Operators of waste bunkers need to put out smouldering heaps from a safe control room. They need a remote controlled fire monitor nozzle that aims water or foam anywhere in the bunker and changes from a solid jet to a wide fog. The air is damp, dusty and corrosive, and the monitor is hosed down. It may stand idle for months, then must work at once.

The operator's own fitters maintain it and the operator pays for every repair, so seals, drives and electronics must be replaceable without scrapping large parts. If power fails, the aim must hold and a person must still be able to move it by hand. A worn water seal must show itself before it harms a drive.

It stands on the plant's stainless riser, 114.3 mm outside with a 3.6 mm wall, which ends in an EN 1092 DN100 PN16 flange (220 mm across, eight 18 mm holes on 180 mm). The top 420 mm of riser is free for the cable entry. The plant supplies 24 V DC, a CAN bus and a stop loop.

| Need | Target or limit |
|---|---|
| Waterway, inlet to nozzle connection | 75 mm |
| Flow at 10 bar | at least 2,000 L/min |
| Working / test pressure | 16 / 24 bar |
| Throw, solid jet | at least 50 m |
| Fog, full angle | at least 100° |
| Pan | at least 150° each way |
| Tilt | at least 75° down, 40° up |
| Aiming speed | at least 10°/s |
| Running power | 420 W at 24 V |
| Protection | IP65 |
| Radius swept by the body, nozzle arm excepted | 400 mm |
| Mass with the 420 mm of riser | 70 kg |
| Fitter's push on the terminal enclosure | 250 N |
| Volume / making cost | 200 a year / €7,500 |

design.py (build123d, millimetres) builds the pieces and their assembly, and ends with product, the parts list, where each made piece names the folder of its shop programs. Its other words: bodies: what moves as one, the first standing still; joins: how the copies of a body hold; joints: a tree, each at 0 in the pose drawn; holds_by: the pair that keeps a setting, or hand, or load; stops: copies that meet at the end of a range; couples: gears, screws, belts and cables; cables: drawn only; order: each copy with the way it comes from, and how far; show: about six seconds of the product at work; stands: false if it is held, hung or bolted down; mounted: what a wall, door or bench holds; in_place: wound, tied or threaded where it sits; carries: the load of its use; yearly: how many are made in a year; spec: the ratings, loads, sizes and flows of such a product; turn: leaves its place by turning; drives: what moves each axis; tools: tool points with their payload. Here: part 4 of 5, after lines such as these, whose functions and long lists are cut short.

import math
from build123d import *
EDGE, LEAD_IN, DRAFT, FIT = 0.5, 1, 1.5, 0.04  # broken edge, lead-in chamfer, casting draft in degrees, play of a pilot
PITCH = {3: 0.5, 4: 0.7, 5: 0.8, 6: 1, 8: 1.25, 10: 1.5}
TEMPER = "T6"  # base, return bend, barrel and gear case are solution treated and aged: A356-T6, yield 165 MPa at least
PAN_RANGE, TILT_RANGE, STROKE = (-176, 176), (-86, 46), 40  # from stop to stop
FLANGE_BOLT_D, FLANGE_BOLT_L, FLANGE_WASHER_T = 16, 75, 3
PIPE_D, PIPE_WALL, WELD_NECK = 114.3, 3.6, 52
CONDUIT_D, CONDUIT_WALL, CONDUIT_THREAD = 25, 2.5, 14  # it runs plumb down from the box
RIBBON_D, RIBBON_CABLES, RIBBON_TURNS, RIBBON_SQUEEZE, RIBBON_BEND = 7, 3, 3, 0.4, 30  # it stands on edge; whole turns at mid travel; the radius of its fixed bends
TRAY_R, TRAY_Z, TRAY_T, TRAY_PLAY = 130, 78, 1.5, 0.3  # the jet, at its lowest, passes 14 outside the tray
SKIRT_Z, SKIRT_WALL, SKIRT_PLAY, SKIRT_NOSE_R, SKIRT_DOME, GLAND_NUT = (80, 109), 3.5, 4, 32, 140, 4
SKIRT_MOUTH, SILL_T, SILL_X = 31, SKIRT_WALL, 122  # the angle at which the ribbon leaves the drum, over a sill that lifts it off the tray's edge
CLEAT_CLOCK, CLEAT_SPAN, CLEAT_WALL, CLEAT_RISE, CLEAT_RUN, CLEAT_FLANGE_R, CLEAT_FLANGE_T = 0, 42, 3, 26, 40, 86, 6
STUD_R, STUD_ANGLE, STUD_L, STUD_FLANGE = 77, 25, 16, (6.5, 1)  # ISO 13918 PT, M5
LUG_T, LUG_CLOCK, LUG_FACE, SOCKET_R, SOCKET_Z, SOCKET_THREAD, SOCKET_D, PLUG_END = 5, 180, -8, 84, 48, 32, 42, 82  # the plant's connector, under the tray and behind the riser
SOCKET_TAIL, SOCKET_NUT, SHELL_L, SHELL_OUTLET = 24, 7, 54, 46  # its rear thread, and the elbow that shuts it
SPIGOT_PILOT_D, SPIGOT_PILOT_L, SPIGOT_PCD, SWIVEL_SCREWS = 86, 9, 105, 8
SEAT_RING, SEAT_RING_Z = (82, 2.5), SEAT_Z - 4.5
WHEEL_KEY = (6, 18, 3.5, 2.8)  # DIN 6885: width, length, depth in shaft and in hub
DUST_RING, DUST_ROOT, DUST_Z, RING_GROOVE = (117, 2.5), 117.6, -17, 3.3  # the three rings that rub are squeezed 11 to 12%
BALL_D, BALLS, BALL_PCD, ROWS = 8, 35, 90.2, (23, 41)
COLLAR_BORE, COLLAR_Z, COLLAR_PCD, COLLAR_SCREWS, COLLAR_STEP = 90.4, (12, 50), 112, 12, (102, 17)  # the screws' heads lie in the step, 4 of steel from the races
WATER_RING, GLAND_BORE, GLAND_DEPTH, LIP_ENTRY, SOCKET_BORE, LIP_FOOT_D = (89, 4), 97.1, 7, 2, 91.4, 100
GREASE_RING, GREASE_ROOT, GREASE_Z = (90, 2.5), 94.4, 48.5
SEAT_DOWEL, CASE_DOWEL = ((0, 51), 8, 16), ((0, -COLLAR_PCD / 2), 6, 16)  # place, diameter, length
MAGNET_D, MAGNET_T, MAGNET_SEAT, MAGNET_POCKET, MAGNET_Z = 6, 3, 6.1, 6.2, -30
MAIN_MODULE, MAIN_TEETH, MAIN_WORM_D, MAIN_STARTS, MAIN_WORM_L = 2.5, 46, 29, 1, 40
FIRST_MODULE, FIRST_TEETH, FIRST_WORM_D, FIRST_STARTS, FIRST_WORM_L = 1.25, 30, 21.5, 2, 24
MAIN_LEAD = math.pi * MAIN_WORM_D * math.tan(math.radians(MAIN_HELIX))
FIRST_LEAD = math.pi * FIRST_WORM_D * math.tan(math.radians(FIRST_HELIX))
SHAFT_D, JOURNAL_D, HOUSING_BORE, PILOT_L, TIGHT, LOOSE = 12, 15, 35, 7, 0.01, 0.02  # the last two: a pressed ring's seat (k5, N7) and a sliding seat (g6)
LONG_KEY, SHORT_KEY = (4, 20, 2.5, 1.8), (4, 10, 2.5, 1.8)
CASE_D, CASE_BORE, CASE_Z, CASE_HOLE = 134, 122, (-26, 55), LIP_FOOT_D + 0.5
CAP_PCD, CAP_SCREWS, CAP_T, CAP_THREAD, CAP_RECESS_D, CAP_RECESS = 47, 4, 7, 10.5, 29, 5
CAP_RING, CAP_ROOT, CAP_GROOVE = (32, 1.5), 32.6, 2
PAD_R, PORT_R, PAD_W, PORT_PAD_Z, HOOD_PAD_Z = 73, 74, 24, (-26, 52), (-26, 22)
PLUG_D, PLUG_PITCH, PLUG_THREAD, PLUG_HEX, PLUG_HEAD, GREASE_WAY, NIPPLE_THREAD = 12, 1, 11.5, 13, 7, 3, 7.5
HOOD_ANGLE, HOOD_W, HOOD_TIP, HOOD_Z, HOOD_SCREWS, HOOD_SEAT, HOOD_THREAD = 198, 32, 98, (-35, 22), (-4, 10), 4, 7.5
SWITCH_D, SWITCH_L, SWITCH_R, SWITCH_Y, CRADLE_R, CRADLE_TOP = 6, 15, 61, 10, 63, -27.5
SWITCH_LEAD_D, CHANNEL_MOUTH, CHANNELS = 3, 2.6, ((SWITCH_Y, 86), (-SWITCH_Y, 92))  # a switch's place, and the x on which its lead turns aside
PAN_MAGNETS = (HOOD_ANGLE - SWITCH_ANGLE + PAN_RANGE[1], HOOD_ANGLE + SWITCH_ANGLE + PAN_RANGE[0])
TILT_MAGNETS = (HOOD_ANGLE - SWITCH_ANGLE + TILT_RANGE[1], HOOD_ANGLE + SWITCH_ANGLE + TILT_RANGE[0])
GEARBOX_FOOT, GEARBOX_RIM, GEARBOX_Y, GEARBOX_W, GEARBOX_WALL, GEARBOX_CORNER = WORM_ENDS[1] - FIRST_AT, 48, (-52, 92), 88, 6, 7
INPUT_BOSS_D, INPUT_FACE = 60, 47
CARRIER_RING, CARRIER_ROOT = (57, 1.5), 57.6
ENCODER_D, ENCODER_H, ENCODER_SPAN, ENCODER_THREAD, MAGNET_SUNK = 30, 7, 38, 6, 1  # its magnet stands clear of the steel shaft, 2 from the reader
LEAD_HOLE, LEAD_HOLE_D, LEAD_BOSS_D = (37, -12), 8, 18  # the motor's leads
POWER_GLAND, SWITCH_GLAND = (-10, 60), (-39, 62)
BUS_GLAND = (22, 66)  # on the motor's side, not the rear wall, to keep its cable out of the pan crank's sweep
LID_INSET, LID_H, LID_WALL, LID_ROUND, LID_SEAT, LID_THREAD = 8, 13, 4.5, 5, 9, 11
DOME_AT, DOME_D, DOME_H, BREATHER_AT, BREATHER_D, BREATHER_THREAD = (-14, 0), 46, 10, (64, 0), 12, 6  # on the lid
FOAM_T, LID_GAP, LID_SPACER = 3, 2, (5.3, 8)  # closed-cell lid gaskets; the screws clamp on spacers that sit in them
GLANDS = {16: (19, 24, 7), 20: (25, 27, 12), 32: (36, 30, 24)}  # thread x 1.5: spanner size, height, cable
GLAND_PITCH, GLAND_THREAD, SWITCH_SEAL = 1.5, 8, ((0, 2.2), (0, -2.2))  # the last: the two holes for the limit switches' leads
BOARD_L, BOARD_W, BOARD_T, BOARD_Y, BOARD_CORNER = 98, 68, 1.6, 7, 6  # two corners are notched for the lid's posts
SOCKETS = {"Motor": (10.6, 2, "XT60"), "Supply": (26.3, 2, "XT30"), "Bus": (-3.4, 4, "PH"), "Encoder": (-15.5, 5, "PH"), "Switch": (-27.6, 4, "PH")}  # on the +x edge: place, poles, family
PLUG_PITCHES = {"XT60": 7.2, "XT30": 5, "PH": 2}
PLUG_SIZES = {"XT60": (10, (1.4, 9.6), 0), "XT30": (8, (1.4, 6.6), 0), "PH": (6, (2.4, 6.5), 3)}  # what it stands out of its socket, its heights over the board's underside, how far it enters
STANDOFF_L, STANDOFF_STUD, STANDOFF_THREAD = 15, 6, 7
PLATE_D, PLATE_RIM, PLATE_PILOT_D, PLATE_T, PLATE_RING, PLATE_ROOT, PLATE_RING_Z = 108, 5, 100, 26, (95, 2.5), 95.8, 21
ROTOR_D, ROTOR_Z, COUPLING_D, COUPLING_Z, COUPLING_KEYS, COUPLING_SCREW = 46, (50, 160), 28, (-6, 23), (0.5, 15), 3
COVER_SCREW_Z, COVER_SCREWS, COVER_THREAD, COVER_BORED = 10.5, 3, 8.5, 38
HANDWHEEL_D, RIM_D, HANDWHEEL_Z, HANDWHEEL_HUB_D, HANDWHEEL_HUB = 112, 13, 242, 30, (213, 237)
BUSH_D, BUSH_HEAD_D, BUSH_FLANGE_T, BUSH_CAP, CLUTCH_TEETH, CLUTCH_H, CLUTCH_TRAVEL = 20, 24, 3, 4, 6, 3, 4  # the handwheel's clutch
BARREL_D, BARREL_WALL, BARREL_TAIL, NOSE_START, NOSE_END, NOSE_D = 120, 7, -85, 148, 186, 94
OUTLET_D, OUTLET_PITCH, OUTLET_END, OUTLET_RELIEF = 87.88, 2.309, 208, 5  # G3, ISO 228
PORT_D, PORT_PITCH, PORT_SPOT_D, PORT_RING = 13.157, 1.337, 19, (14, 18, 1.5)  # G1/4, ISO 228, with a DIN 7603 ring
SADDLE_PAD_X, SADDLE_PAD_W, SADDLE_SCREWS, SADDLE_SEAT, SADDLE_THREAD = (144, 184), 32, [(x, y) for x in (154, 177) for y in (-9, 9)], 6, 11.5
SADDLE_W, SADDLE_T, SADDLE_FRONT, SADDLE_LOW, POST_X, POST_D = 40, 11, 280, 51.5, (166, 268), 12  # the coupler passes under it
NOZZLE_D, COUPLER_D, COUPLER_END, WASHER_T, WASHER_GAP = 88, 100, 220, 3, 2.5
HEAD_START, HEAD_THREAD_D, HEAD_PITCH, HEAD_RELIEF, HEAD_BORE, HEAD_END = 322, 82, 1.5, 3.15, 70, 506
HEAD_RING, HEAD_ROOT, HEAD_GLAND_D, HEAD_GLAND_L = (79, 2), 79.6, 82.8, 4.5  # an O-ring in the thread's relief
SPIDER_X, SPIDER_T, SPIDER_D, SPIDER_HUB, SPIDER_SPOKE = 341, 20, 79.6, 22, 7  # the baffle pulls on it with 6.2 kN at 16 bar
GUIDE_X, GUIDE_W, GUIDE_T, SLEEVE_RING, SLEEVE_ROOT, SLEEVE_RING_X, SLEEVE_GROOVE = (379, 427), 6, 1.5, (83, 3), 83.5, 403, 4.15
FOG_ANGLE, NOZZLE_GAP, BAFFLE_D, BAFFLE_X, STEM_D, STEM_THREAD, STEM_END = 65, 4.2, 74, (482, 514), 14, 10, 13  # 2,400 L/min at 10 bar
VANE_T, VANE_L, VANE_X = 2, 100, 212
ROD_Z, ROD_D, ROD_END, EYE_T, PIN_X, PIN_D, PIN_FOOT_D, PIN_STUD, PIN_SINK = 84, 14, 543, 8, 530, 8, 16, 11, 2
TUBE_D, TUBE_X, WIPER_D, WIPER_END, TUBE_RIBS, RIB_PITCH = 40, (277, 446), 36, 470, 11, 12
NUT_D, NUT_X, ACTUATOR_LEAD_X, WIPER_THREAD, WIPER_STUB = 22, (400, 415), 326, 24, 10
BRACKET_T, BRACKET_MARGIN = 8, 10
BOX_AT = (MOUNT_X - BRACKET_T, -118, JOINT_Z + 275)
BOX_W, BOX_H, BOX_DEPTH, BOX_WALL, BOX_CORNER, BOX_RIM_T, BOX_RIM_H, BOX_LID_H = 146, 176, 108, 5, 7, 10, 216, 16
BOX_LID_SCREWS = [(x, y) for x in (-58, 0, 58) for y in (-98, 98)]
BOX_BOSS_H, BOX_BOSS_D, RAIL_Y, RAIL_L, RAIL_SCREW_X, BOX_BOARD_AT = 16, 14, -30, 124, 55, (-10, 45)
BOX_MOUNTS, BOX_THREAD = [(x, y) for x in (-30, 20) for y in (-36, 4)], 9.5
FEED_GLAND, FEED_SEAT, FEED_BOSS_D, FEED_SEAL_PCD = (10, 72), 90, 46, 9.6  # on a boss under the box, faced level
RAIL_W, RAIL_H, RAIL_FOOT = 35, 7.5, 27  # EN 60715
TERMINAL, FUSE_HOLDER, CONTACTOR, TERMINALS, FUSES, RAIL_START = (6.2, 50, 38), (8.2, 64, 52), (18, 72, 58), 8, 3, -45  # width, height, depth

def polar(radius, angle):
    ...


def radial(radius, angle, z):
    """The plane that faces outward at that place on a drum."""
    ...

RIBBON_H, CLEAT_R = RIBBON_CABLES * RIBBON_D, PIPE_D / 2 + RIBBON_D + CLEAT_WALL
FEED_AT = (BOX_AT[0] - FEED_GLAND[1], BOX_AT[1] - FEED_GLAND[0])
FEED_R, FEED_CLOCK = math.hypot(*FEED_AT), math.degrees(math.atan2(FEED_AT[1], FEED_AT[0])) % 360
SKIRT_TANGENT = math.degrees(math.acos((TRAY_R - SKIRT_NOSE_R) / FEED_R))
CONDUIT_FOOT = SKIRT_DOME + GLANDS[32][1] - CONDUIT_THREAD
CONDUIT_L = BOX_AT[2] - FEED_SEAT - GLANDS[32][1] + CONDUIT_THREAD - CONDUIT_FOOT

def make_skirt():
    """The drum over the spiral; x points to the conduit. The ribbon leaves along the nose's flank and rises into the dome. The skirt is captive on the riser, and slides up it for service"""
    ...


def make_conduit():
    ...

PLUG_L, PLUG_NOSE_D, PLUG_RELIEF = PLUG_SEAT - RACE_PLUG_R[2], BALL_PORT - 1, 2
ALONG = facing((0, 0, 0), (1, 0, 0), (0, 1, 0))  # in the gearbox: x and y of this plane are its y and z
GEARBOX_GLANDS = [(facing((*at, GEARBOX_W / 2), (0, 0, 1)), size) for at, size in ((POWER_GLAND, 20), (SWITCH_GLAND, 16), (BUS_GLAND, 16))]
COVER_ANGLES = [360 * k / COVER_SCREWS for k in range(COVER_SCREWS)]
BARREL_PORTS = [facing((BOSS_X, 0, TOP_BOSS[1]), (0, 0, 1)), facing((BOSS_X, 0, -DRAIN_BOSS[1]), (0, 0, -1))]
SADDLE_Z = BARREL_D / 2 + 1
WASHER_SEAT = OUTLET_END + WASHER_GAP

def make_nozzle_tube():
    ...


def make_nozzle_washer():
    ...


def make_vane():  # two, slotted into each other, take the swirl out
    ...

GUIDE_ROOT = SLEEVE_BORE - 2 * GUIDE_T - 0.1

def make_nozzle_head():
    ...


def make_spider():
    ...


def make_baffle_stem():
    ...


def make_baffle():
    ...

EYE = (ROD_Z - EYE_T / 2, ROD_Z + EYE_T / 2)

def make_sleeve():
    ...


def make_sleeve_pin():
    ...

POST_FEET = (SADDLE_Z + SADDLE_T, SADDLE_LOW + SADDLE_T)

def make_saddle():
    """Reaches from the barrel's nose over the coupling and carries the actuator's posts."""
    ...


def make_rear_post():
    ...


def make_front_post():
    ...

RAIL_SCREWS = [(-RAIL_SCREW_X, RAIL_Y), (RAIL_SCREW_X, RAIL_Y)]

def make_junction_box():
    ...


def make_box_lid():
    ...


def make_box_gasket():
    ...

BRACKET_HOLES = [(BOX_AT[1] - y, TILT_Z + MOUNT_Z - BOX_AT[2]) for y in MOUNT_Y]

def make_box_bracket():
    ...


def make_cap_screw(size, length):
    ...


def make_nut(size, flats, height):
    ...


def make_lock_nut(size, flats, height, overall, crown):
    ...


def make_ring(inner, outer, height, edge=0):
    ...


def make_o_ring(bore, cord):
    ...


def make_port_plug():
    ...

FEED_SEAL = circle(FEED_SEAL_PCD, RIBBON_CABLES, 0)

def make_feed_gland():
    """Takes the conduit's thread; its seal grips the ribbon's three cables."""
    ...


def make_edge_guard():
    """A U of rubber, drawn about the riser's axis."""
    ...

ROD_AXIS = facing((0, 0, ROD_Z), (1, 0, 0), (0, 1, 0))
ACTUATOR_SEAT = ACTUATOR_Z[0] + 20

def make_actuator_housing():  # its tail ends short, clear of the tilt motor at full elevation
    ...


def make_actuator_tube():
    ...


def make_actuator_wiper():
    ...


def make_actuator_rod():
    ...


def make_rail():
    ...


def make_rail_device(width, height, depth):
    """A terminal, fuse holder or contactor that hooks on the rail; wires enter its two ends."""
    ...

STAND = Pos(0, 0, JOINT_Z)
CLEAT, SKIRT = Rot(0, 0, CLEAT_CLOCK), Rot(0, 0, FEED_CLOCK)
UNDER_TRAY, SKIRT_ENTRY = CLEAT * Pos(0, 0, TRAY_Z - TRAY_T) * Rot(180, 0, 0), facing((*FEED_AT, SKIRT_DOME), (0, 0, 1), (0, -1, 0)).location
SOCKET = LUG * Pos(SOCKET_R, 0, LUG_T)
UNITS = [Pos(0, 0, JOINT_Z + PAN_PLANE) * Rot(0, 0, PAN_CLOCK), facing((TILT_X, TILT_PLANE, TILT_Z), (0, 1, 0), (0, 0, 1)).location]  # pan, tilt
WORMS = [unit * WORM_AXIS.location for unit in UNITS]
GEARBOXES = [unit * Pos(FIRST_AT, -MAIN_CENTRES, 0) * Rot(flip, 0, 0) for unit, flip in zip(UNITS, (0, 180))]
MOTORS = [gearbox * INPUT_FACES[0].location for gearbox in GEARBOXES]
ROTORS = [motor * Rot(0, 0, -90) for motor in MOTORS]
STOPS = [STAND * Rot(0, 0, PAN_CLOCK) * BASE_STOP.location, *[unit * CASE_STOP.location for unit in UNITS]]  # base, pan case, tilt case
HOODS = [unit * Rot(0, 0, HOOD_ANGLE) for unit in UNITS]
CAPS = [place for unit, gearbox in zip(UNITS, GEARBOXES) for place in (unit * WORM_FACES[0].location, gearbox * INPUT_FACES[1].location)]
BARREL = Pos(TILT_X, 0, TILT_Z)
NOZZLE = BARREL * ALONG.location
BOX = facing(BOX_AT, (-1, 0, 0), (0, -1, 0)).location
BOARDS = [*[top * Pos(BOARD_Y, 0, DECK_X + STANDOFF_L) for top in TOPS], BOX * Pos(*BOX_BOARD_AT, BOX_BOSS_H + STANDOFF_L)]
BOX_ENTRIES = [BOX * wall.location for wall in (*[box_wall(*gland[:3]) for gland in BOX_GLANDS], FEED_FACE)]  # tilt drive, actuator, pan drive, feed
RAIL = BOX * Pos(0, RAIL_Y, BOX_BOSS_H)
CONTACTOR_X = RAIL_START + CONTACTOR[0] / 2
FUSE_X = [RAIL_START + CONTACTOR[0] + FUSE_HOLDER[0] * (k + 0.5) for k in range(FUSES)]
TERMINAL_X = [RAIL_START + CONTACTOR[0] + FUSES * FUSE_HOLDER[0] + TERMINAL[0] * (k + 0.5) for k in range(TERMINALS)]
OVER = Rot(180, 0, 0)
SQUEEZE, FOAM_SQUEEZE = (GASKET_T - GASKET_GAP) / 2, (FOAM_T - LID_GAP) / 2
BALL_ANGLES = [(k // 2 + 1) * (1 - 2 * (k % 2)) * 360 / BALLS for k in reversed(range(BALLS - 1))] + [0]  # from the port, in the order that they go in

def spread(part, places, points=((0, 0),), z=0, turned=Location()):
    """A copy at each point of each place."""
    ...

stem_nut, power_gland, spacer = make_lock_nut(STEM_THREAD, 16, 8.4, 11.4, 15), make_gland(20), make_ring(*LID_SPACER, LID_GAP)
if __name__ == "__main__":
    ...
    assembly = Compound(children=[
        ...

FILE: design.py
        *spread(make_ring(*PORT_RING), [BARREL * port.location for port in BARREL_PORTS], z=-PORT_RING[2]),  # Port ring
        *spread(make_port_plug(), [BARREL * port.location for port in BARREL_PORTS]),  # Port plug

        NOZZLE * Pos(0, 0, OUTLET_END - (WASHER_T - WASHER_GAP) / 2) * make_nozzle_washer(),  # Nozzle washer-1
        NOZZLE * make_nozzle_tube(),  # Nozzle tube-1
        *spread(make_vane(), [BARREL * Pos(VANE_X, 0, 0) * Rot(45, 0, 0), BARREL * Pos(VANE_X + VANE_L, 0, 0) * Rot(135, 0, 180)], z=-VANE_T / 2),  # Vane
        NOZZLE * Pos(0, 0, HEAD_START + HEAD_RELIEF / 2) * make_o_ring(*HEAD_RING),  # Head O-ring-1
        NOZZLE * make_nozzle_head(),  # Nozzle head-1
        NOZZLE * Pos(0, 0, SPIDER_X) * Rot(0, 0, 30) * make_spider(),  # Spider-1
        NOZZLE * make_baffle_stem(),  # Baffle stem-1
        NOZZLE * make_baffle(),  # Baffle-1
        *spread(stem_nut, [NOZZLE * Pos(0, 0, SPIDER_X) * OVER, NOZZLE * Pos(0, 0, BAFFLE_X[1])]),  # Stem nut
        *spread(make_ring(GUIDE_ROOT, GUIDE_ROOT + 2 * GUIDE_T, GUIDE_W - 0.2), [NOZZLE * Pos(0, 0, x - GUIDE_W / 2 + 0.1) for x in GUIDE_X]),  # Guide ring
        NOZZLE * Pos(0, 0, SLEEVE_RING_X) * make_o_ring(*SLEEVE_RING),  # Sleeve O-ring-1
        NOZZLE * make_sleeve(),  # Sleeve-1
        BARREL * Pos(PIN_X, 0, 0) * make_sleeve_pin(),  # Sleeve pin-1
        BARREL * Pos(PIN_X, 0, EYE[1]) * make_lock_nut(PIN_D, 13, 6.8, 9.2, 12.2),  # Pin nut-1
        BARREL * make_saddle(),  # Saddle-1
        *spread(make_cap_screw(5, 16), [BARREL], SADDLE_SCREWS, SADDLE_Z + SADDLE_SEAT),  # Saddle screw
        BARREL * Pos(POST_X[0], 0, POST_FEET[0]) * make_rear_post(),  # Rear post-1
        BARREL * Pos(POST_X[1], 0, POST_FEET[1]) * make_front_post(),  # Front post-1
        BARREL * make_actuator_housing(),  # Actuator housing-1
        BARREL * make_actuator_tube(),  # Actuator tube-1
        BARREL * make_actuator_wiper(),  # Actuator wiper-1
        BARREL * make_actuator_rod(),  # Actuator rod-1
        BARREL * Pos(POST_X[0], 0, ACTUATOR_SEAT) * make_cap_screw(6, 60),  # Rear post screw-1
        BARREL * Pos(POST_X[1], 0, ACTUATOR_SEAT) * make_cap_screw(6, 70),  # Front post screw-1
        BOX * Pos(0, 0, -BRACKET_T) * make_box_bracket(),  # Box bracket-1
        *spread(make_cap_screw(8, 20), [BOX], BRACKET_HOLES),  # Bracket screw
        BOX * make_junction_box(),  # Junction box-1
        *spread(make_cap_screw(6, 16), [BOX], BOX_MOUNTS, -BRACKET_T, OVER),  # Box screw
        RAIL * make_rail(),  # Rail-1
        *spread(make_cap_screw(5, 8), [BOX], RAIL_SCREWS, BOX_BOSS_H + 1),  # Rail screw
        RAIL * Pos(CONTACTOR_X, 0, RAIL_H) * make_rail_device(*CONTACTOR),  # Contactor-1
        *spread(make_rail_device(*FUSE_HOLDER), [RAIL], [(x, 0) for x in FUSE_X], RAIL_H),  # Fuse holder
        *spread(make_rail_device(*TERMINAL), [RAIL], [(x, 0) for x in TERMINAL_X], RAIL_H),  # Terminal
        *spread(make_feed_gland(), [BOX_ENTRIES[3], SKIRT_ENTRY]),  # Feed gland
        Pos(*FEED_AT, CONDUIT_FOOT) * make_conduit(),  # Conduit-1
        SKIRT * make_skirt(),  # Skirt-1
        SKIRT * make_edge_guard(),  # Edge guard-1
        SKIRT_ENTRY * Pos(0, 0, -SKIRT_WALL) * OVER * make_nut(SOCKET_THREAD, GLANDS[32][0], GLAND_NUT),  # Gland nut-1
        BOX * Pos(0, 0, BOX_DEPTH - FOAM_SQUEEZE) * make_box_gasket(),  # Box gasket-1
        *spread(spacer, [BOX], BOX_LID_SCREWS, BOX_DEPTH),  # Box lid spacer
        BOX * Pos(0, 0, BOX_DEPTH + LID_GAP) * make_box_lid(),  # Box lid-1
        *spread(make_cap_screw(5, 20), [BOX], BOX_LID_SCREWS, BOX_DEPTH + LID_GAP + LID_SEAT),  # Box lid screw
    ])


# ================================================================ product
RED, PALE, STAINLESS, ALLOY, BLACK = "#b01510 paint", "#cbc9ba paint", "stainless steel", "aluminium", "black plastic"
PAN, TILT, IN_BOX = 0, 1, 2
PLUGS = [f"{name} plug" for name in SOCKETS]
X, Y, Z = (1, 0, 0), (0, 1, 0), (0, 0, 1)
WORLD = Location()
IN_A_DRIVE = {"Limit magnet": 2, "Spigot screw": SWIVEL_SCREWS, "Wheel key": 2, "Collar screw": COLLAR_SCREWS, "Ball": 2 * BALLS, "Race plug": 2, "Ball plug": 2, "Grease nipple": 2,
              "Hood screw": 2, "Worm bearing cup": 2, "Worm bearing cone": 2, "End cap": 2, "Cap O-ring": 2, "Cap screw": 2 * CAP_SCREWS, "Gearbox screw": CAP_SCREWS, "Carrier screw": 4,
              "Encoder screw": 2, "Input bearing inner ring": 2, "Input bearing outer ring": 2, "Shaft key": 3, "Plate screw": CAP_SCREWS, "Motor screw": 4, "Cover screw": COVER_SCREWS,
              "Standoff": 4, "Board screw": 4, "Gearbox lid screw": 4, "Gearbox lid spacer": 4, "Shim": 2}


def copies(name, count, first=1):
    return [f"{name}-{k}" for k in range(first, first + count)]


def own(axis, *names):
    """The copies of these pieces in the pan or the tilt drive."""
    return [copy for name in names for copy in copies(name, IN_A_DRIVE.get(name, 1), axis * IN_A_DRIVE.get(name, 1) + 1)]


def spot(place, point=(0, 0, 0)):
    return [round(v, 3) for v in (place * Pos(*point)).position]


def way(place, direction=Z):
    return [round(v, 6) for v in (Location((0, 0, 0), place.orientation) * Pos(*direction)).position]


def made(folder, material, finish, **more):
    return {"folder": folder, "material": material, "finish": finish, **more}


def bought(name, material, finish, grams, **more):
    return {"bought": name, "material": material, "finish": finish, "grams": grams, **more}


def thread(male, size, pitch, start, end, plane=Plane.XY):
    return {"male": male, "d": size, "pitch": pitch, "from": spot(plane.location, (0, 0, start)), "to": spot(plane.location, (0, 0, end))}


def screw(size, length):
    return {"bought": f"ISO4762 M{size}x{length}", "finish": STAINLESS}


def o_ring(ring):
    return {"bought": f"ORING {ring[0]}x{ring[1]}", "material": "rubber NBR", "finish": "black rubber"}


def key(size, grams):
    return bought(f"parallel key DIN6885 A {size[0]} x {size[0]} x {size[1]}, steel C45", "steel C45", "bright steel", grams)


def gland(size, cables, grams):
    return bought(f"black polyamide cable gland with moulded seal, thread M{size} x 1.5, for {cables} mm, IP68", "PA6", BLACK, grams, threads=[thread(True, size, GLAND_PITCH, 0, -GLAND_THREAD)])


def put(these, place=WORLD, direction=Z, travel=40, **more):
    return {"put": these, "from": way(place, direction), "travel": travel, **more}


def group(name, first, *steps):
    return {"group": name, "steps": [{"put": first}, *steps]}


def back(direction):
    return tuple(-v for v in direction)


def stop_steps(k):
    return [put([f"Stop tooth-{k + 1}"], STOPS[k], travel=45), put(copies("Stop screw", 2, 2 * k + 1), STOPS[k], travel=45)]


def spigot_steps(axis):
    unit = UNITS[axis]
    return [*[put([copy], unit, (*polar(1, angle), 0), 10) for copy, angle in zip(own(axis, "Limit magnet"), (PAN_MAGNETS, TILT_MAGNETS)[axis])],
            put(own(axis, "Seat dowel"), unit, travel=12), group(f"spigot {axis + 1}", own(axis, "Spigot"), put(own(axis, "Seat O-ring"), unit, back(Z), 12)), put([f"@spigot {axis + 1}"], unit),
            put(own(axis, "Spigot screw"), unit, travel=100), put(own(axis, "Weather O-ring"), unit, travel=100),
            *[put([copy], unit, side, 10) for copy, side in zip(own(axis, "Wheel key"), (X, back(X)))], put(own(axis, "Main wheel"), unit, travel=90)]


def case_steps(axis):
    unit = UNITS[axis]
    return [put(own(axis, "Water O-ring", "Case dowel"), unit, back(Z), 20),
            group(f"case {axis + 1}", own(axis, "Race collar"), put(own(axis, "Grease O-ring"), unit, travel=15), put(own(axis, "Gear case"), unit, travel=105)),
            {"put": [f"@case {axis + 1}"], "path": [way(unit, (0, 0, -10)), [150 * axis, 0, 40 * (axis - 1)]]}, put(own(axis, "Collar screw"), unit, back(Z), 95), *stop_steps(axis + 1)]


def swivel_steps(axis):
    """Balls through the ports, both rows at once; then the worm is wound in."""
    unit, worm, balls = UNITS[axis], WORMS[axis], own(axis, "Ball")
    cups, cones = own(axis, "Worm bearing cup"), own(axis, "Worm bearing cone")
    return [*[put(balls[k::BALLS], unit, Y, 40, **({"turn": {"at": spot(unit), "axis": way(unit), "angle": -angle}} if angle else {})) for k, angle in enumerate(BALL_ANGLES)],
            put(own(axis, "Race plug"), unit, Y, 35), put(own(axis, "Ball plug"), unit, Y, 20), put(own(axis, "Grease nipple", "Relief valve"), unit, Y, 10),
            put(own(axis, "Worm shaft"), worm, travel=130, lead=MAIN_LEAD, at=spot(worm)), put([cups[0], cones[0]], worm, back(Z), 25), put([cups[1], cones[1]], worm, travel=115),
            *cap_steps(2 * axis), group(f"ring {axis + 1}", own(axis, "Pilot ring"), put(own(axis, "Worm seal"), worm, travel=10)), put([f"@ring {axis + 1}"], worm, travel=100),
            group(f"hood {axis + 1}", own(axis, "Switch hood"), put(own(axis, "Limit switch", "South switch"), HOODS[axis], back(X), 15)),
            put([f"@hood {axis + 1}"], HOODS[axis], X, 20), put(own(axis, "Hood screw"), HOODS[axis], X, 25)]


def cap_steps(k):
    return [put([f"Shim-{k + 1}"], CAPS[k], travel=12), group(f"cap {k + 1}", [f"End cap-{k + 1}"], put([f"Cap O-ring-{k + 1}"], CAPS[k], back(Z), 10)), put([f"@cap {k + 1}"], CAPS[k], travel=12),
            put(copies("Cap screw", CAP_SCREWS, CAP_SCREWS * k + 1), CAPS[k], travel=18)]


def board_steps(k):
    return [put(own(k, "Standoff"), BOARDS[k], travel=30), put(own(k, "Driver board"), BOARDS[k], travel=30), put(own(k, "Board screw"), BOARDS[k], travel=15),
            {"put": own(k, *PLUGS[:4 if k == IN_BOX else 5]), "path": [way(BOARDS[k], (8, 0, 0)), way(BOARDS[k], (0, 0, 90))]}]


def drive_steps(axis):
    """The input worm gets its motor-side bearing on the bench, and stands on its stub while the other is pressed on; no press acts through balls or teeth."""
    worm, gearbox, motor, rotor = WORMS[axis], GEARBOXES[axis], MOTORS[axis], ROTORS[axis]
    inner, outer, keys = own(axis, "Input bearing inner ring"), own(axis, "Input bearing outer ring"), own(axis, "Shaft key")
    return [put(own(axis, "Gearbox"), worm, travel=100), put(own(axis, "Gearbox screw"), worm, travel=120),
            {"put": own(axis, "First wheel key"), "path": [way(worm, (4, 0, 0)), way(worm, (0, 0, 70))]}, put(own(axis, "First wheel"), worm, travel=70), put(own(axis, "Circlip"), worm, travel=45),
            put(own(axis, "Encoder magnet"), worm, travel=25),
            group(f"input {axis + 1}", own(axis, "Input worm"), put([inner[0], outer[0]], motor, travel=30)), put([f"@input {axis + 1}"], motor, travel=90, lead=FIRST_LEAD, at=spot(motor)),
            put([inner[1], outer[1]], motor, back(Z), 22), *cap_steps(2 * axis + 1),
            group(f"carrier {axis + 1}", own(axis, "Bearing carrier"), put(own(axis, "Tail bearing inner ring", "Tail bearing outer ring"), worm, back(Z), 12), put(own(axis, "Carrier O-ring"), worm, back(Z), 10)),
            put([f"@carrier {axis + 1}"], worm, travel=30), put(own(axis, "Carrier screw"), worm, travel=30),
            put(own(axis, "Encoder"), worm, travel=20), put(own(axis, "Encoder screw"), worm, travel=25),
            {"put": keys[:1], "path": [way(rotor, (4, 0, 0)), way(rotor, (0, 0, 20))]}, put(own(axis, "Coupling"), motor, travel=20), put(own(axis, "Coupling screw"), rotor, back(X), 10),
            group(f"plate {axis + 1}", own(axis, "Motor plate"), put(own(axis, "Plate O-ring"), motor, back(Z), 10), put(own(axis, "Cover O-ring"), motor, travel=12)),
            put([f"@plate {axis + 1}"], motor, travel=35), put(own(axis, "Plate screw"), motor, travel=40),
            group(f"motor {axis + 1}", own(axis, "Motor stator", "Motor rotor"), put(keys[1:2], rotor, X, 8)), put([f"@motor {axis + 1}"], motor, travel=20), put(own(axis, "Motor screw"), motor, travel=20),
            put(own(axis, "Motor cover"), motor, travel=240), *[put([copy], motor, (*polar(1, angle), 0), 12) for copy, angle in zip(own(axis, "Cover screw"), COVER_ANGLES)],
            put(own(axis, "Shaft seal"), motor), put(keys[2:], rotor, X, 8), put(own(axis, "Clutch bush", *ON_HANDWHEEL), motor, travel=30), put(own(axis, "Handwheel screw"), motor, travel=15),
            *[put(own(axis, name), gearbox, travel=10) for name in ("Bus gland", "Power gland", "Switch gland")], *board_steps(axis),
            put(own(axis, "Gearbox gasket"), worm, travel=20), put(own(axis, "Gearbox lid spacer"), worm, travel=10),
            put(own(axis, "Gearbox lid"), worm, travel=20), put(own(axis, "Gearbox lid screw", "Breather"), worm, travel=25)]


def drive_joins(axis):
    pairs = [("Spigot", "Main wheel", "press"), ("Switch hood", "Limit switch", "glue"), ("Worm shaft", "Worm bearing cone", "press"), ("Bearing carrier", "Tail bearing outer ring", "press"),
             ("Worm shaft", "Encoder magnet", "glue"), ("Input worm", "Input bearing inner ring", "press"), ("Motor cover", "Shaft seal", "press"),
             ("Switch hood", "South switch", "glue"), ("Pilot ring", "Worm seal", "press")]
    seat = ("Base-1", "Barrel-1")[axis]
    pairs = [(own(axis, one)[0], other, how) for one, other, how in pairs] + [(seat, "Limit magnet", "glue"), (seat, "Seat dowel", "press"), ("Return bend-1", "Case dowel", "press")]
    return [[one, copy, how] for one, other, how in pairs for copy in own(axis, other)]


def laid(body, *corners, held=(0, 0)):
    """A cable's stations along straight runs from corner to corner, each corner rounded as far as its runs allow; glands hold its ends straight."""
    points = [Vector(corner) for corner in corners]
    runs = [after - before for before, after in zip(points, points[1:])]
    shares = [run.length / (1 if k in (0, len(runs) - 1) else 2) for k, run in enumerate(runs)]
    shares[0], shares[-1] = shares[0] - held[0], shares[-1] - held[1]
    stations = [(points[0], runs[0])]
    for k, corner in enumerate(points[1:-1]):
        reach, before, after = min(shares[k], shares[k + 1]), runs[k].normalized(), runs[k + 1].normalized()
        crown = reach * math.tan(math.radians(before.get_angle(after)) / 4)
        stations += [(corner - before * reach, before), (corner + (after - before).normalized() * crown, before + after), (corner + after * reach, after)]
    stations.append((points[-1], runs[-1]))
    apart = [station for station, after in zip(stations, stations[1:]) if (after[0] - station[0]).length > 1] + stations[-1:]
    return [[body, [round(v, 2) for v in at], [round(v, 4) for v in run.normalized()]] for at, run in apart]


def within(place, *points):
    return [spot(place, point) for point in points]


def cable(diameter, colour, *stations):
    return {"d": diameter, "finish": f"{colour} rubber", "through": [station for part in stations for station in part]}


def core(diameter, colour, *corners, held=(0, 0)):
    return cable(diameter, colour, laid("turret", *corners, held=held))


def to_plug(board, name, pole=0, room=12):
    """The last two corners of a lead that ends in one of a board's plugs, so many pitches from its middle."""
    middle, _, family = SOCKETS[name]
    out, heights, _ = PLUG_SIZES[family]
    return within(BOARDS[board], *[(BOARD_L / 2 + out + far, middle + pole * PLUG_PITCHES[family], sum(heights) / 2) for far in (room, 0)])


def through(entry, *heights):
    """Corners on a gland's axis, at these heights over its wall."""
    return within(entry, *[(0, 0, height) for height in heights])


POWER_ENTRIES, SWITCH_ENTRIES, BUS_ENTRIES = [[gearbox * plane.location for gearbox in GEARBOXES] for plane, _ in GEARBOX_GLANDS]
STRIPPED = -GLAND_THREAD - 1  # where a sheath ends inside its gland
GRIP = GLANDS[20][1] - STRIPPED
PAIR = ((1, "red"), (-1, "blue"))
HEAVY = 4.2  # a core of 4 mm2, for the current of all three drives


def switch_lead(axis, k):
    """A limit switch's own lead runs unbroken, beside its twin, through hood and gland to the plug."""
    (y, out), side, box, back = CHANNELS[k], 1 - 2 * k, GEARBOXES[axis], SWITCH_R + SWITCH_L
    entry, level = SWITCH_ENTRIES[axis] * Pos(*SWITCH_SEAL[k]), SOCKETS["Switch"][0] - 2 * side
    outside = (within(UNITS[PAN], (-72, -82 + 2 * side, 40), (44, -82 + 2 * side, 50)), within(STAND, (52, 61 + 2 * side, 240), (50, 57 + 2 * side, 350), (10, 3 + 2 * side, 368)))[axis]
    channel = within(HOODS[axis], (back, y, MAGNET_Z), (out, y, MAGNET_Z), (out, HOOD_W / 2 + 20, MAGNET_Z))
    inside = within(box, (SWITCH_GLAND[0], SWITCH_GLAND[1] + SWITCH_SEAL[k][1], level), (10, 77, level))
    return cable(SWITCH_LEAD_D, "black", laid("turret", *channel, *outside, *through(entry, 56, STRIPPED), held=(0, GRIP))[:-1],
                 laid("turret", *through(entry, STRIPPED), *inside, *to_plug(axis, "Switch", -side, 14)))


def drive_cables(axis):
    """Inside a gearbox: supply, motor, encoder and bus leads; and the limit switches' leads from the hood."""
    box, (x, y), (lead_x, lead_y) = GEARBOXES[axis], POWER_GLAND, LEAD_HOLE
    at = {name: socket[0] for name, socket in SOCKETS.items()}
    sheath = GEARBOX_W / 2 + STRIPPED
    leads = [*[switch_lead(axis, k) for k in range(len(CHANNELS))],
             core(3, "grey", *within(box, (34, *polar(ENCODER_D / 2, -55)), (34, 42, at["Encoder"]), (24, 54, at["Encoder"]), (24, 76, at["Encoder"])), *to_plug(axis, "Encoder", room=14)),
             core(3, "violet", *within(box, (*BUS_GLAND, sheath), (*BUS_GLAND, sheath - 18), (18, 80, at["Bus"] + 2)), *to_plug(axis, "Bus", 1, 18))]
    for side, colour in PAIR:
        supply, motor = at["Supply"] + 2.5 * side, at["Motor"] + 3.6 * side
        leads += [core(3, colour, *within(box, (x + 2 * side, y, sheath), (x + 2 * side, y, supply - 5), (16, 76, supply)), *to_plug(axis, "Supply", side / 2)),
                  core(2.4, colour, *within(box, (lead_x - 5, lead_y - 2 + side, INPUT_FACE + 70), (lead_x, lead_y + 1.3 * side, INPUT_FACE + 52), (lead_x, lead_y + 1.3 * side, 15.5 + 1.3 * side),
                                            (lead_x, 42, 15.5 + 1.3 * side), (28, 56, motor), (28, 77, motor)), *to_plug(axis, "Motor", side / 2, 11))]
    if axis == TILT:
        leads.append(core(3, "violet", *within(box, (x, y + 3, sheath), (x, y + 3, at["Bus"] - 2), (16, 76, at["Bus"] - 2)), *to_plug(axis, "Bus", -1, 14)))
    return leads


def clamp(device, x, end, room=11):
    """The last two corners of a core that ends in the upper (1) or lower (-1) clamp of a device on the rail."""
    return within(RAIL, *[(x, end * (device[1] / 2 + far), RAIL_H + 0.4 * device[2]) for far in (room, 0)])


def box_cables():
    """Terminals from the contactor on: 24 V, four bridged for 0 V, the stop loop, and the bus pair. A comb bridges the fuses' lower clamps."""
    tilt, actuator, pan, feed = BOX_ENTRIES
    terminal = lambda k, end, room=11: clamp(TERMINAL, TERMINAL_X[k], end, room)
    fuse = lambda k, end, room=11: clamp(FUSE_HOLDER, FUSE_X[k], end, room)
    contactor = lambda x, end, room=11: clamp(CONTACTOR, CONTACTOR_X + x, end, room)
    sheath = lambda entry, x, y, room=11: within(entry, (x, y, STRIPPED), (x, y, STRIPPED - room))
    (x, _), power, ground = FEED_SEAL
    leads = [core(d, colour, *sheath(feed, *at, 12), *terminal(k, -1)) for k, at, d, colour in ((0, power, HEAVY, "red"), (1, ground, HEAVY, "blue"), (5, (x - 1.5, 0), 2, "yellow"), (6, (x + 1, 0), 3, "violet"))]
    leads += [core(HEAVY, "red", *terminal(0, 1, 27)[::-1], *contactor(5, 1, 16)), core(HEAVY, "red", *contactor(-5, -1, 12)[::-1], *fuse(2, -1, 16)),
              core(2, "yellow", *terminal(5, 1, 27)[::-1], *contactor(0, 1)), core(2, "blue", *contactor(-5, 1)[::-1], *terminal(4, 1, 24))]
    leads += [core(3, "red", *sheath(pan, 0, 2, 40), *fuse(0, 1, 14)), core(3, "blue", *sheath(pan, 0, -2, 68), *terminal(1, 1, 16)),
              core(3, "red", *sheath(tilt, 0, 3, 76), *fuse(1, 1, 14)), core(3, "blue", *sheath(tilt, 0, 0, 50), *within(BOX, (12, 20, 54)), *terminal(2, 1)),
              core(3, "violet", *sheath(tilt, 0, -3, 12), *within(BOX, (48, 20, 57), (62, 20, 40)), *to_plug(IN_BOX, "Bus", 1, 17)),
              core(3, "violet", *terminal(6, 1, 14)[::-1], *within(BOX, (57, 12, 37)), *to_plug(IN_BOX, "Bus", -1)),
              core(2.4, "red", *fuse(2, 1, 14)[::-1], *within(BOX, (60, 16, 46)), *to_plug(IN_BOX, "Supply", 0.5, 15)),
              core(2.4, "blue", *terminal(3, 1, 12)[::-1], *within(BOX, (54, 8, 46)), *to_plug(IN_BOX, "Supply", -0.5, 9))]
    leads += [core(d, colour, *sheath(actuator, x, 0), *within(BOX, (52, -20, 57 + x), (58, 14, 50 + x)), *to_plug(IN_BOX, name, pole, 11))
              for x, d, colour, name, pole in ((3, 2.4, "red", "Motor", 0.5), (0, 2.4, "blue", "Motor", -0.5), (-3, 3, "grey", "Encoder", 0))]
    return leads


def feed_cable(k):
    """One of the ribbon's cables, from the plug up through the cleat, round the spiral and up the conduit. At mid travel the spiral has 3.35 turns; pan makes that 2.86 to 3.84.
    Its outer half is drawn with the turret and its inner half with the base"""
    level, tier = TRAY_Z + RIBBON_D * (k + 0.5), RIBBON_D * (k - 1)
    inner, outer, end = (PIPE_D + RIBBON_D) / 2, TRAY_R - SKIRT_WALL - RIBBON_D / 2 - EDGE, 360 * RIBBON_TURNS + FEED_CLOCK - SKIRT_TANGENT - CLEAT_CLOCK
    wound = lambda body, radius, angle, z, slope=0: [body, spot(CLEAT, (*polar(radius, angle), z)), way(CLEAT, Vector(*polar(1, angle + 90), slope).normalized())]
    loop = [["base", spot(SOCKET, (polar(RIBBON_BEND, angle)[0] - RIBBON_BEND, -tier, PLUG_END + polar(RIBBON_BEND, angle)[1])), way(SOCKET, Vector(Z).rotate(Axis.Y, -angle))] for angle in (0, 62, 124)]
    climb = math.atan2(CLEAT_RISE, CLEAT_RUN)
    cleat = [*[wound("base", inner, angle, level - CLEAT_RISE) for angle in (-CLEAT_SPAN - 12, 10 - CLEAT_SPAN)],
             *[wound("base", inner, angle, TRAY_Z + (RIBBON_H - CLEAT_RISE) / 2 + tier / math.cos(climb) + polar(inner, angle)[1] * math.tan(climb), math.tan(climb)) for angle in (-8, 8)],
             wound("base", inner, CLEAT_SPAN - 10, level)]
    count = round((end - CLEAT_SPAN) / 45)
    spiral = [wound("base" if n < count // 2 else "turret", inner + (outer - inner) * n / count, CLEAT_SPAN + (end - CLEAT_SPAN) * n / count, level + (SILL_T if n == count else 0))
              for n in range(count + 1) if n != count // 2]
    (x, y, _), lifted = spot(SKIRT_ENTRY, FEED_SEAL[k]), level + SKIRT_Z[0] + SILL_T - TRAY_Z
    flank = within(SKIRT * Rot(0, 0, -SKIRT_TANGENT), *[(outer, along, lifted) for along in (RIBBON_BEND, 3 * RIBBON_BEND)])
    rising = laid("turret", *flank, (x, y, lifted), (x, y, BOX_AT[2] - FEED_SEAT - STRIPPED))
    return cable(RIBBON_D, "black", [["base", spot(SOCKET, (0, -tier, PLUG_END / 2 + 4)), way(SOCKET)]], loop, cleat, spiral, rising)


AXES = ("pan", "tilt")
ON_SPIGOT = ("Limit magnet", "Seat O-ring", "Seat dowel", "Spigot", "Spigot screw", "Weather O-ring", "Wheel key", "Main wheel")
ON_WORM = ("Worm shaft", "Worm bearing cone", "First wheel key", "First wheel", "Circlip", "Encoder magnet", "Tail bearing inner ring")
ON_ROTOR = ("Input worm", "Input bearing inner ring", "Shaft key", "Coupling", "Coupling screw", "Motor rotor", "Clutch bush", "Handwheel screw")
ON_HANDWHEEL = ("Handwheel", "Handle spindle", "Handle grip")  # sprung out of its clutch, it stands still while the motor runs
# The balls roll round at half the joint's speed; here they ride with the collar
ON_TURRET = ("Water O-ring", "Case dowel", "Shim", "Gearbox lid spacer", "Gear case", "Race collar", "Collar screw", "Ball", "Ball plug", "Grease nipple", "Switch hood", "Limit switch", "Hood screw", "Worm bearing cup", "End cap", "Cap O-ring",
             "Cap screw", "Pilot ring", "Gearbox", "Gearbox screw", "Tail bearing outer ring", "Bearing carrier", "Carrier screw", "Encoder", "Encoder screw", "Input bearing outer ring", "Motor plate",
             "Plate O-ring", "Plate screw", "Cover O-ring", "Motor stator", "Motor screw", "Motor cover", "Cover screw", "Shaft seal", "Standoff", "Driver board", "Board screw", "Gearbox gasket",
             "Grease O-ring", "Race plug", "Relief valve", "South switch", "Worm seal", "Carrier O-ring", "Gearbox lid", "Gearbox lid screw", "Breather", "Power gland", "Switch gland", "Bus gland", *PLUGS)
ON_RAIL = ["Contactor-1", *copies("Fuse holder", FUSES), *copies("Terminal", TERMINALS)]
BOX_GLAND_COPIES = [*copies("Power gland", 3, 3), "Feed gland-1"]
ACTUATOR = ["Actuator housing-1", "Actuator tube-1", "Actuator wiper-1"]
MOTOR = "permanent magnet DC motor 24 V 140 W 1500 rpm 0.9 N m 7.5 A, second shaft end"
LINEAR = "linear actuator 24 V 600 N 8 mm/s 2 A, stroke 40, self-locking lead screw, end switches and potentiometer, IP66"
HANDWHEEL = "two-spoke safety handwheel 112 with sprung push-in clutch and revolving handle, bore 12 with keyway"
TAPER = "taper roller bearing 30202, 15 x 35 x 11.75"
WATER_BAR, TEST_BAR, JET_REACTION, BAFFLE_THRUST, HAND = 16, 24, 2900, 6200, 250  # forces at 16 bar; the reaction at 10 bar is 1,800 N

product = {
    "name": "Remote controlled fire monitor",
    "yearly": 200,
    "pieces": {
        "Standpipe": made("standpipe", "stainless steel 304", STAINLESS),
        "Socket lug": made("socket_lug", "stainless steel 304", STAINLESS),
        "Flange gasket": made("flange_gasket", "rubber EPDM", "black rubber"),
        "Base": made("base", "aluminium A356", RED, temper=TEMPER),
        "Spigot": made("spigot", "stainless steel 420", STAINLESS),
        "Main wheel": made("main_wheel", "phosphor bronze", "bronze"),
        "Return bend": made("return_bend", "aluminium A356", RED, temper=TEMPER),
        "Gear case": made("gear_case", "aluminium A356", RED, temper=TEMPER, threads=[thread(False, PLUG_D, PLUG_PITCH, 0, CASE_BORE / 2 - PORT_R, radial(PORT_R, 90, z)) for z in ROWS]),
        "Race collar": made("race_collar", "stainless steel 420", STAINLESS),
        "Race plug": made("race_plug", "stainless steel 420", STAINLESS),
        "Ball plug": made("ball_plug", "stainless steel 303", RED, threads=[thread(True, PLUG_D, PLUG_PITCH, -PLUG_RELIEF, -PLUG_THREAD)]),
        "Stop tooth": made("stop_tooth", "stainless steel 420", RED),
        "Switch hood": made("switch_hood", "PA12", RED),
        "Worm shaft": made("worm_shaft", "alloy steel 42CrMo4", "steel"),
        "End cap": made("end_cap", "aluminium 6061-T6", RED),
        "Pilot ring": made("pilot_ring", "aluminium 6061-T6", ALLOY),
        "Gearbox": made("gearbox", "aluminium A356", RED),
        "First wheel": made("first_wheel", "phosphor bronze", "bronze"),
        "Bearing carrier": made("bearing_carrier", "aluminium 6061-T6", ALLOY),
        "Input worm": made("input_worm", "alloy steel 42CrMo4", "steel"),
        "Motor plate": made("motor_plate", "aluminium 6061-T6", RED),
        "Motor cover": made("motor_cover", "aluminium A356", RED),
        "Driver board": made("driver_board", "FR4", "green"),
        "Gearbox gasket": made("gearbox_gasket", "foam", "black rubber"),
        "Gearbox lid": made("gearbox_lid", "aluminium A356", RED),
        "Barrel": made("barrel", "aluminium A356", RED, temper=TEMPER, threads=[thread(True, OUTLET_D, OUTLET_PITCH, NOSE_END + OUTLET_RELIEF, OUTLET_END, ALONG)]),
        "Nozzle washer": made("nozzle_washer", "rubber EPDM", "black rubber"),
        "Nozzle tube": made("nozzle_tube", "stainless steel 316", STAINLESS, threads=[thread(False, OUTLET_D, OUTLET_PITCH, NOSE_END, WASHER_SEAT - OUTLET_RELIEF),
                                                                                     thread(True, HEAD_THREAD_D, HEAD_PITCH, HEAD_START + HEAD_RELIEF, SPIDER_X)]),
        "Vane": made("vane", "stainless steel 316", STAINLESS),
        "Nozzle head": made("nozzle_head", "stainless steel 316", STAINLESS, threads=[thread(False, HEAD_THREAD_D, HEAD_PITCH, HEAD_START + HEAD_GLAND_L, SPIDER_X + 1 - HEAD_RELIEF)]),
        "Spider": made("spider", "stainless steel 316", STAINLESS),
        "Baffle stem": made("baffle_stem", "stainless steel 316", STAINLESS),
        "Baffle": made("baffle", "stainless steel 316", STAINLESS),
        "Sleeve": made("sleeve", "stainless steel 316", STAINLESS),
        "Sleeve pin": made("sleeve_pin", "stainless steel 316", STAINLESS, threads=[thread(True, PIN_D, PITCH[PIN_D], EYE[1] - 2, EYE[1] + PIN_STUD)]),
        "Saddle": made("saddle", "aluminium 6061-T6", ALLOY),
        "Rear post": made("rear_post", "stainless steel 303", STAINLESS),
        "Front post": made("front_post", "stainless steel 303", STAINLESS),
        "Box bracket": made("box_bracket", "stainless steel 304", STAINLESS),
        "Junction box": made("junction_box", "aluminium A356", PALE),
        "Box gasket": made("box_gasket", "foam", "black rubber"),
        "Box lid": made("box_lid", "aluminium A356", PALE),
        "Conduit": made("conduit", "aluminium 6061-T6", "black paint", threads=[thread(True, CONDUIT_D, GLAND_PITCH, end, abs(end - CONDUIT_THREAD - 2 * GLAND_PITCH)) for end in (0, CONDUIT_L)]),
        "Cable tray": made("cable_tray", "stainless steel 304", STAINLESS),
        "Ribbon cleat": made("ribbon_cleat", "PA12", BLACK),
        "Skirt": made("skirt", "aluminium A356", RED),

        "Standpipe flange": bought("weld neck flange EN 1092-1 type 11 DN100 PN16", "stainless steel 304", STAINLESS, 5400),
        "Feed socket": bought("circular panel socket M32, 2 poles 32 A and 4 for signals, keyed, IP67", "PA6-GF30", BLACK, 60,
                              threads=[thread(True, SOCKET_THREAD, GLAND_PITCH, -1, -SOCKET_TAIL), thread(True, SOCKET_THREAD, GLAND_PITCH, 7, 20)]),
        "Socket nut": bought("locknut M32 x 1.5", "PA6", BLACK, 6, threads=[thread(False, SOCKET_THREAD, GLAND_PITCH, 0, SOCKET_NUT)]),
        "Socket shell": bought("angled back shell M32 x 1.5 with seal and cord grip for 18 to 25 mm, IP67", "PA6-GF30", BLACK, 65, threads=[thread(False, SOCKET_THREAD, GLAND_PITCH, 0, 15)]),
        "Feed plug": bought("circular cable plug M32, 2 poles 32 A and 4 for signals, keyed, with grip for a flat cable, IP67", "PA6-GF30", BLACK, 110, threads=[thread(False, SOCKET_THREAD, GLAND_PITCH, 7, 20)]),
        "Flange washer": {"bought": "ISO7089 M16", "finish": STAINLESS},
        "Flange bolt": {"bought": f"ISO4017 M{FLANGE_BOLT_D}x{FLANGE_BOLT_L}", "finish": STAINLESS},
        "Flange nut": {"bought": "ISO4032 M16", "finish": STAINLESS},
        "Stem nut": {"bought": "ISO7040 M10", "material": "stainless steel 316", "finish": STAINLESS},
        "Pin nut": {"bought": "ISO7040 M8", "finish": STAINLESS},
        "Spigot screw": screw(6, 16), "Collar screw": screw(5, 50), "Hood screw": screw(4, 10), "Cap screw": screw(5, 16), "Gearbox screw": screw(5, 20), "Carrier screw": screw(3, 10),
        "Encoder screw": screw(3, 8), "Plate screw": screw(5, 16), "Motor screw": screw(4, 16), "Cover screw": screw(4, 10), "Handwheel screw": screw(4, 12), "Board screw": screw(3, 6),
        "Gearbox lid screw": screw(5, 20), "Saddle screw": screw(5, 16), "Rear post screw": screw(6, 60), "Front post screw": screw(6, 70), "Bracket screw": screw(8, 20),
        "Box screw": screw(6, 16), "Rail screw": screw(5, 8), "Box lid screw": screw(5, 20), "Stop screw": screw(5, 12),

        "Seat O-ring": o_ring(SEAT_RING), "Weather O-ring": o_ring(DUST_RING), "Water O-ring": o_ring(WATER_RING), "Cap O-ring": o_ring(CAP_RING), "Plate O-ring": o_ring(CAP_RING),
        "Cover O-ring": o_ring(PLATE_RING), "Sleeve O-ring": o_ring(SLEEVE_RING), "Head O-ring": o_ring(HEAD_RING), "Grease O-ring": o_ring(GREASE_RING), "Carrier O-ring": o_ring(CARRIER_RING),
        "Seat dowel": {"bought": f"ISO2338 {SEAT_DOWEL[1]}x{SEAT_DOWEL[2]}", "finish": STAINLESS},
        "Case dowel": {"bought": f"ISO2338 {CASE_DOWEL[1]}x{CASE_DOWEL[2]}", "finish": STAINLESS},
        "Shim": bought("shim ring 25 x 35 x 0.5, steel, DIN 988", "steel", "bright steel", 1.8),
        "Port ring": bought("flat sealing ring DIN 7603 14 x 18 x 1.5, aluminium", "aluminium 1050-H14", ALLOY, 0.4),
        **{name: bought("spacer ring 5.3 x 8 x 2, stainless", "stainless steel 303", STAINLESS, 0.45) for name in ("Gearbox lid spacer", "Box lid spacer")},
        "Wheel key": key(WHEEL_KEY, 4.7), "First wheel key": key(LONG_KEY, 2.4), "Shaft key": key(SHORT_KEY, 1.15),
        "Power gland": gland(20, "7 to 13", 13), "Switch gland": gland(16, "two leads of 3", 7), "Bus gland": gland(16, "4.5 to 10", 7),
        "Feed gland": bought("black aluminium conduit gland, thread M32 x 1.5, socket M25 x 1.5, seal and cord grip for three cables of 7 mm, IP68", "aluminium 6061-T6", "black paint", 65,
                             threads=[thread(True, SOCKET_THREAD, GLAND_PITCH, 0, -GLAND_THREAD), thread(False, CONDUIT_D, GLAND_PITCH, GLANDS[32][1], GLANDS[32][1] - CONDUIT_THREAD)]),
        "Cleat stud": bought("weld stud M5 x 16, ISO 13918 PT, stainless A2", "stainless steel 304", STAINLESS, 2.1, threads=[thread(True, 5, PITCH[5], 2, STUD_L)]),
        "Edge guard": bought("EPDM grommet strip, U section for a wall of 3.5, cut to length", "rubber EPDM", "black rubber", 2),
        "Cleat washer": {"bought": "ISO7089 M5", "finish": STAINLESS},
        "Cleat nut": {"bought": "ISO7040 M5", "finish": STAINLESS},
        "Gland nut": bought("hex lock nut M32x1.5, 36 across flats, 4 high", "brass", "nickel", 12, threads=[thread(False, SOCKET_THREAD, GLAND_PITCH, 0, GLAND_NUT)]),
        "Limit magnet": bought("disc magnet 6 x 3, NdFeB N42SH, magnetised along its axis, north face marked, nickel plated", "steel", "nickel", 0.64),
        "Encoder magnet": bought("sensor disc magnet 6 x 3, NdFeB N42SH, magnetised across its diameter, nickel plated", "steel", "nickel", 0.64),
        "Ball": {"bought": "BALL 8", "material": "stainless steel 420"},
        "Grease nipple": bought("stainless cone nipple for grease, thread M6 x 1", "stainless steel 303", STAINLESS, 3.1, threads=[thread(True, 6, 1, -5.5, 0)]),
        "Relief valve": bought("stainless grease relief fitting, thread M6 x 1, opens at 0.3 bar", "stainless steel 303", STAINLESS, 2.9, threads=[thread(True, 6, 1, -5.5, 0)]),
        "Breather": bought("pressure-equalising membrane vent with moulded seal, thread M12 x 1.5, IP68", "PA6", RED, 3, threads=[thread(True, BREATHER_D, GLAND_PITCH, 0, -BREATHER_THREAD)]),
        "Port plug": bought("screw plug DIN908 G1/4, stainless, hexagon socket 6", "stainless steel 316", RED, 16, threads=[thread(True, PORT_D, PORT_PITCH, -2, -12)]),
        **{name: bought(f"contactless two-wire Hall sensor 6 x 15, tripped by a {pole} pole only at 18 mT, 3 to 24 V, 14 mA free and 6 mA tripped, with 3 mm lead, IP67", "PA6", BLACK, 1)
           for name, pole in (("Limit switch", "north"), ("South switch", "south"))},
        "Worm bearing cup": bought(TAPER, "bearing steel 100Cr6", "ground steel", 16),
        "Worm bearing cone": bought(TAPER, "bearing steel 100Cr6", "ground steel", 34),
        "Tail bearing inner ring": {"bought": "BEARING 6000"},
        "Tail bearing outer ring": {"bought": "BEARING 6000"},
        "Input bearing inner ring": {"bought": "BEARING 6202"},
        "Input bearing outer ring": {"bought": "BEARING 6202"},
        "Circlip": bought("shaft circlip DIN 471 12 x 1, groove 11.5 x 1.1", "spring steel", "blackened spring steel", 0.5, flexible=True),
        "Encoder": bought("absolute multi-turn magnetic kit encoder 30, 5 V 40 mA, SSI, with lead", "PA6", BLACK, 15),
        "Coupling": bought("ball-detent safety coupling 28 x 29, flexible, bores 12 with keyway, releases at 2 N m +-5% both ways, re-engages itself", "steel", "blackened steel", 90,
                           threads=[thread(False, 4, PITCH[4], 0, (SHAFT_D - COUPLING_D) / 2, radial(COUPLING_D / 2, 180, COUPLING_SCREW))]),
        "Coupling screw": {"bought": "ISO4026 M4x6"},
        "Motor stator": bought(MOTOR, "steel", "black paint", 2500),
        "Motor rotor": bought(MOTOR, "steel", "steel", 1200, threads=[thread(False, 4, PITCH[4], HANDWHEEL_HUB[1], HANDWHEEL_HUB[1] - 12)]),
        "Shaft seal": bought("rotary shaft seal 12 x 22 x 7, type AS, nbr", "rubber NBR", "black rubber", 4.1),
        "Worm seal": bought("rotary shaft seal 15 x 26 x 7, type A, nbr", "rubber NBR", "black rubber", 5.4),
        "Clutch bush": bought(HANDWHEEL, "stainless steel 303", "blackened steel", 60),
        "Handwheel": bought(HANDWHEEL, "PA6-GF30", BLACK, 120),
        "Handle spindle": bought(HANDWHEEL, "stainless steel 303", STAINLESS, 38),
        "Handle grip": bought(HANDWHEEL, "PA6-GF30", BLACK, 15),
        "Standoff": bought("brass board spacer, hexagon 5.5 x 15, M3 stud and M3 socket", "brass", "brass", 3.3,
                           threads=[thread(True, 3, PITCH[3], -0.75, -STANDOFF_STUD), thread(False, 3, PITCH[3], STANDOFF_L, STANDOFF_L - 6)]),
        "Motor plug": bought("keyed plug XT60, 2 poles, 30 A lasting and 60 A peak", "PA6", "yellow plastic", 3.5),
        "Supply plug": bought("keyed plug XT30, 2 poles, 15 A lasting and 30 A peak", "PA6", "yellow plastic", 1),
        **{f"{name} plug": bought(f"keyed crimp plug JST PH 2 A, {poles} poles", "PA6", "white plastic", 1) for name, (_, poles, family) in SOCKETS.items() if family == "PH"},
        "Guide ring": bought("PTFE guide strip 6 x 1.5, cut to length", "PTFE", "brown plastic", 5, flexible=True),
        "Actuator housing": bought(LINEAR, "aluminium A380", "#4a4a4c paint", 1100),
        "Actuator tube": bought(LINEAR, "PA6-GF30", BLACK, 450, threads=[thread(False, WIPER_THREAD, GLAND_PITCH, TUBE_X[1], TUBE_X[1] - WIPER_STUB - 3, ROD_AXIS)]),
        "Actuator wiper": bought(LINEAR, "aluminium 6061-T6", ALLOY, 60, threads=[thread(True, WIPER_THREAD, GLAND_PITCH, TUBE_X[1], TUBE_X[1] - WIPER_STUB, ROD_AXIS)]),
        "Actuator rod": bought(LINEAR, "stainless steel 304", STAINLESS, 200),
        "Rail": bought("top hat rail EN 60715 35 x 7.5, cut to length", "galvanised steel DX51D", "zinc steel", 42),
        "Contactor": bought("installation contactor, 2 poles 32 A, coil 24 V DC 2 W, for top hat rail", "PA6", "light grey plastic", 130),
        "Fuse holder": bought("blade-fuse terminal 30 A with a 32 V fuse of 15 A or 5 A, for top hat rail", "PA6", BLACK, 20),
        "Terminal": bought("feed-through terminal 4 mm2 32 A, for top hat rail", "PA6", "grey plastic", 9),
    },
    "bodies": {
        "base": own(PAN, *ON_SPIGOT),
        "turret": ["Return bend-1", *own(PAN, *ON_TURRET), *own(TILT, *ON_TURRET), "Box bracket-1", *copies("Bracket screw", 2), "Junction box-1", *copies("Box screw", 4), "Rail-1",
                   *copies("Rail screw", 2), *ON_RAIL, *BOX_GLAND_COPIES, *own(IN_BOX, "Standoff", "Driver board", "Board screw", *PLUGS[:4]), "Box gasket-1", "Box lid-1", *copies("Box lid screw", 6),
                   *copies("Box lid spacer", 6), *copies("Stop tooth", 2, 2), *copies("Stop screw", 4, 3), "Conduit-1", "Feed gland-2", "Gland nut-1", "Skirt-1", "Edge guard-1"],
        "barrel": ["Barrel-1", *own(TILT, *ON_SPIGOT), *copies("Port plug", 2), *copies("Port ring", 2), "Head O-ring-1", "Nozzle washer-1", "Nozzle tube-1", *copies("Vane", 2), "Nozzle head-1", "Spider-1", "Baffle stem-1", "Baffle-1",
                   *copies("Stem nut", 2), *copies("Guide ring", 2), "Sleeve O-ring-1", "Saddle-1", *copies("Saddle screw", 4), "Rear post-1", "Front post-1", *ACTUATOR,
                   "Rear post screw-1", "Front post screw-1"],
        "sleeve": ["Sleeve-1", "Sleeve pin-1", "Pin nut-1", "Actuator rod-1"],
        **{f"{name} worm": own(axis, *ON_WORM) for axis, name in enumerate(AXES)},
        **{f"{name} rotor": own(axis, *ON_ROTOR) for axis, name in enumerate(AXES)},
        **{f"{name} handwheel": own(axis, *ON_HANDWHEEL) for axis, name in enumerate(AXES)},
    },
    # The machined faces under the spigots, gear cases, gearboxes and motor plates close on flange sealant, which also seals round their screws and the motor's leads.
    # Screws in the swivels and drives take threadlocker; the ball plugs and the nozzle's two threads take a sealing paste that parts the metals. The gear chambers are packed with grease. None of these is drawn
    "joins": [["Standpipe-1", "Standpipe flange-1", "weld"], ["Standpipe-1", "Socket lug-1", "weld"], *drive_joins(PAN), *drive_joins(TILT), ["Sleeve-1", "Sleeve pin-1", "weld"],
              *[["Nozzle tube-1", vane, "weld"] for vane in copies("Vane", 2)], *[["Rail-1", copy, "snap"] for copy in ON_RAIL],
              *[["Cable tray-1", copy, "weld"] for copy in ("Standpipe-1", "Socket lug-1", *copies("Cleat stud", 2))], ["Skirt-1", "Edge guard-1", "glue"]],
    "joints": [
        {"name": "pan", "type": "hinge", "on": "base", "moves": "turret", "at": spot(UNITS[PAN]), "axis": list(Z), "range": list(PAN_RANGE)},
        {"name": "tilt", "type": "hinge", "on": "turret", "moves": "barrel", "at": spot(UNITS[TILT]), "axis": list(back(Y)), "range": list(TILT_RANGE)},
        {"name": "pattern", "type": "slide", "on": "barrel", "moves": "sleeve", "at": spot(BARREL, (SLEEVE_RING_X, 0, 0)), "axis": list(X), "range": [-STROKE, 0]},
        *[{"name": f"{name} {part}", "type": "hinge", "on": "turret", "moves": f"{name} {part}", "at": spot(place), "axis": way(place)}
          for axis, name in enumerate(AXES) for part, place in (("worm", WORMS[axis]), ("rotor", MOTORS[axis]))],
        *[{"name": f"{name} handwheel", "type": "turn-slide", "on": "turret", "moves": f"{name} handwheel", "at": spot(MOTORS[axis], (0, 0, HANDWHEEL_HUB[1])), "axis": way(MOTORS[axis]),
           "range": {"slide": [-CLUTCH_TRAVEL, 0]}, "holds_by": own(axis, "Handwheel", "Clutch bush")} for axis, name in enumerate(AXES)],
    ],
    # A limit switch trips about 5 degrees before its stop; from there the axis only creeps, by its encoder, to 1 degree short of it. The actuator has its own end switches.
    # The safety coupling lets go of motor and handwheel at 2.1 N m at most: x 690 x 0.324 that is 470 N m on a stop, and 107 MPa in the castings.
    "stops": [{"joint": joint, "at": end, "between": pair} for joint, ends, pair in (
        ("pan", PAN_RANGE, ["Stop tooth-2", "Stop tooth-1"]), ("tilt", TILT_RANGE[:1], ["Barrel-1", "Stop tooth-3"]), ("tilt", TILT_RANGE[1:], ["Barrel-1", "Gear case-2"]),
        ("pattern", (-STROKE, 0), ["Actuator rod-1", "Actuator tube-1"])) for end in ends],
    "couples": [couple for axis, name in enumerate(AXES) for couple in (
        {"follows": f"{name} worm", "drive": name, "ratio": MAIN_TEETH / MAIN_STARTS, "between": own(axis, "Worm shaft", "Main wheel")},
        {"follows": f"{name} rotor", "drive": f"{name} worm", "ratio": FIRST_TEETH / FIRST_STARTS, "between": own(axis, "Input worm", "First wheel")})],
    # 0.9 N m x 690 x 0.45 x 0.72 at the rated 7.5 A; the peak is what the 10 A limit gives. The worms lock themselves, so there is no brake.
    # From rest the worms pass only 15%, so the limit is 15.5 A until the encoder moves, for 0.3 s at most: 1.86 N m x 690 x 0.15 gives 193 N m, and the coupling holds to 1.9 N m.
    # At the rated torque the throated wheels bear a mean 350 MPa (main) and 310 MPa (first), by ISO 14521.
    "drives": [*[{"joint": name, "by": own(axis, "Motor stator", "Motor rotor"), "rated": 200, "peak": 265, "speed": 13} for axis, name in enumerate(AXES)],
               {"joint": "pattern", "by": ["Actuator housing-1", "Actuator rod-1"], "rated": 600, "peak": 1000, "speed": 8}],
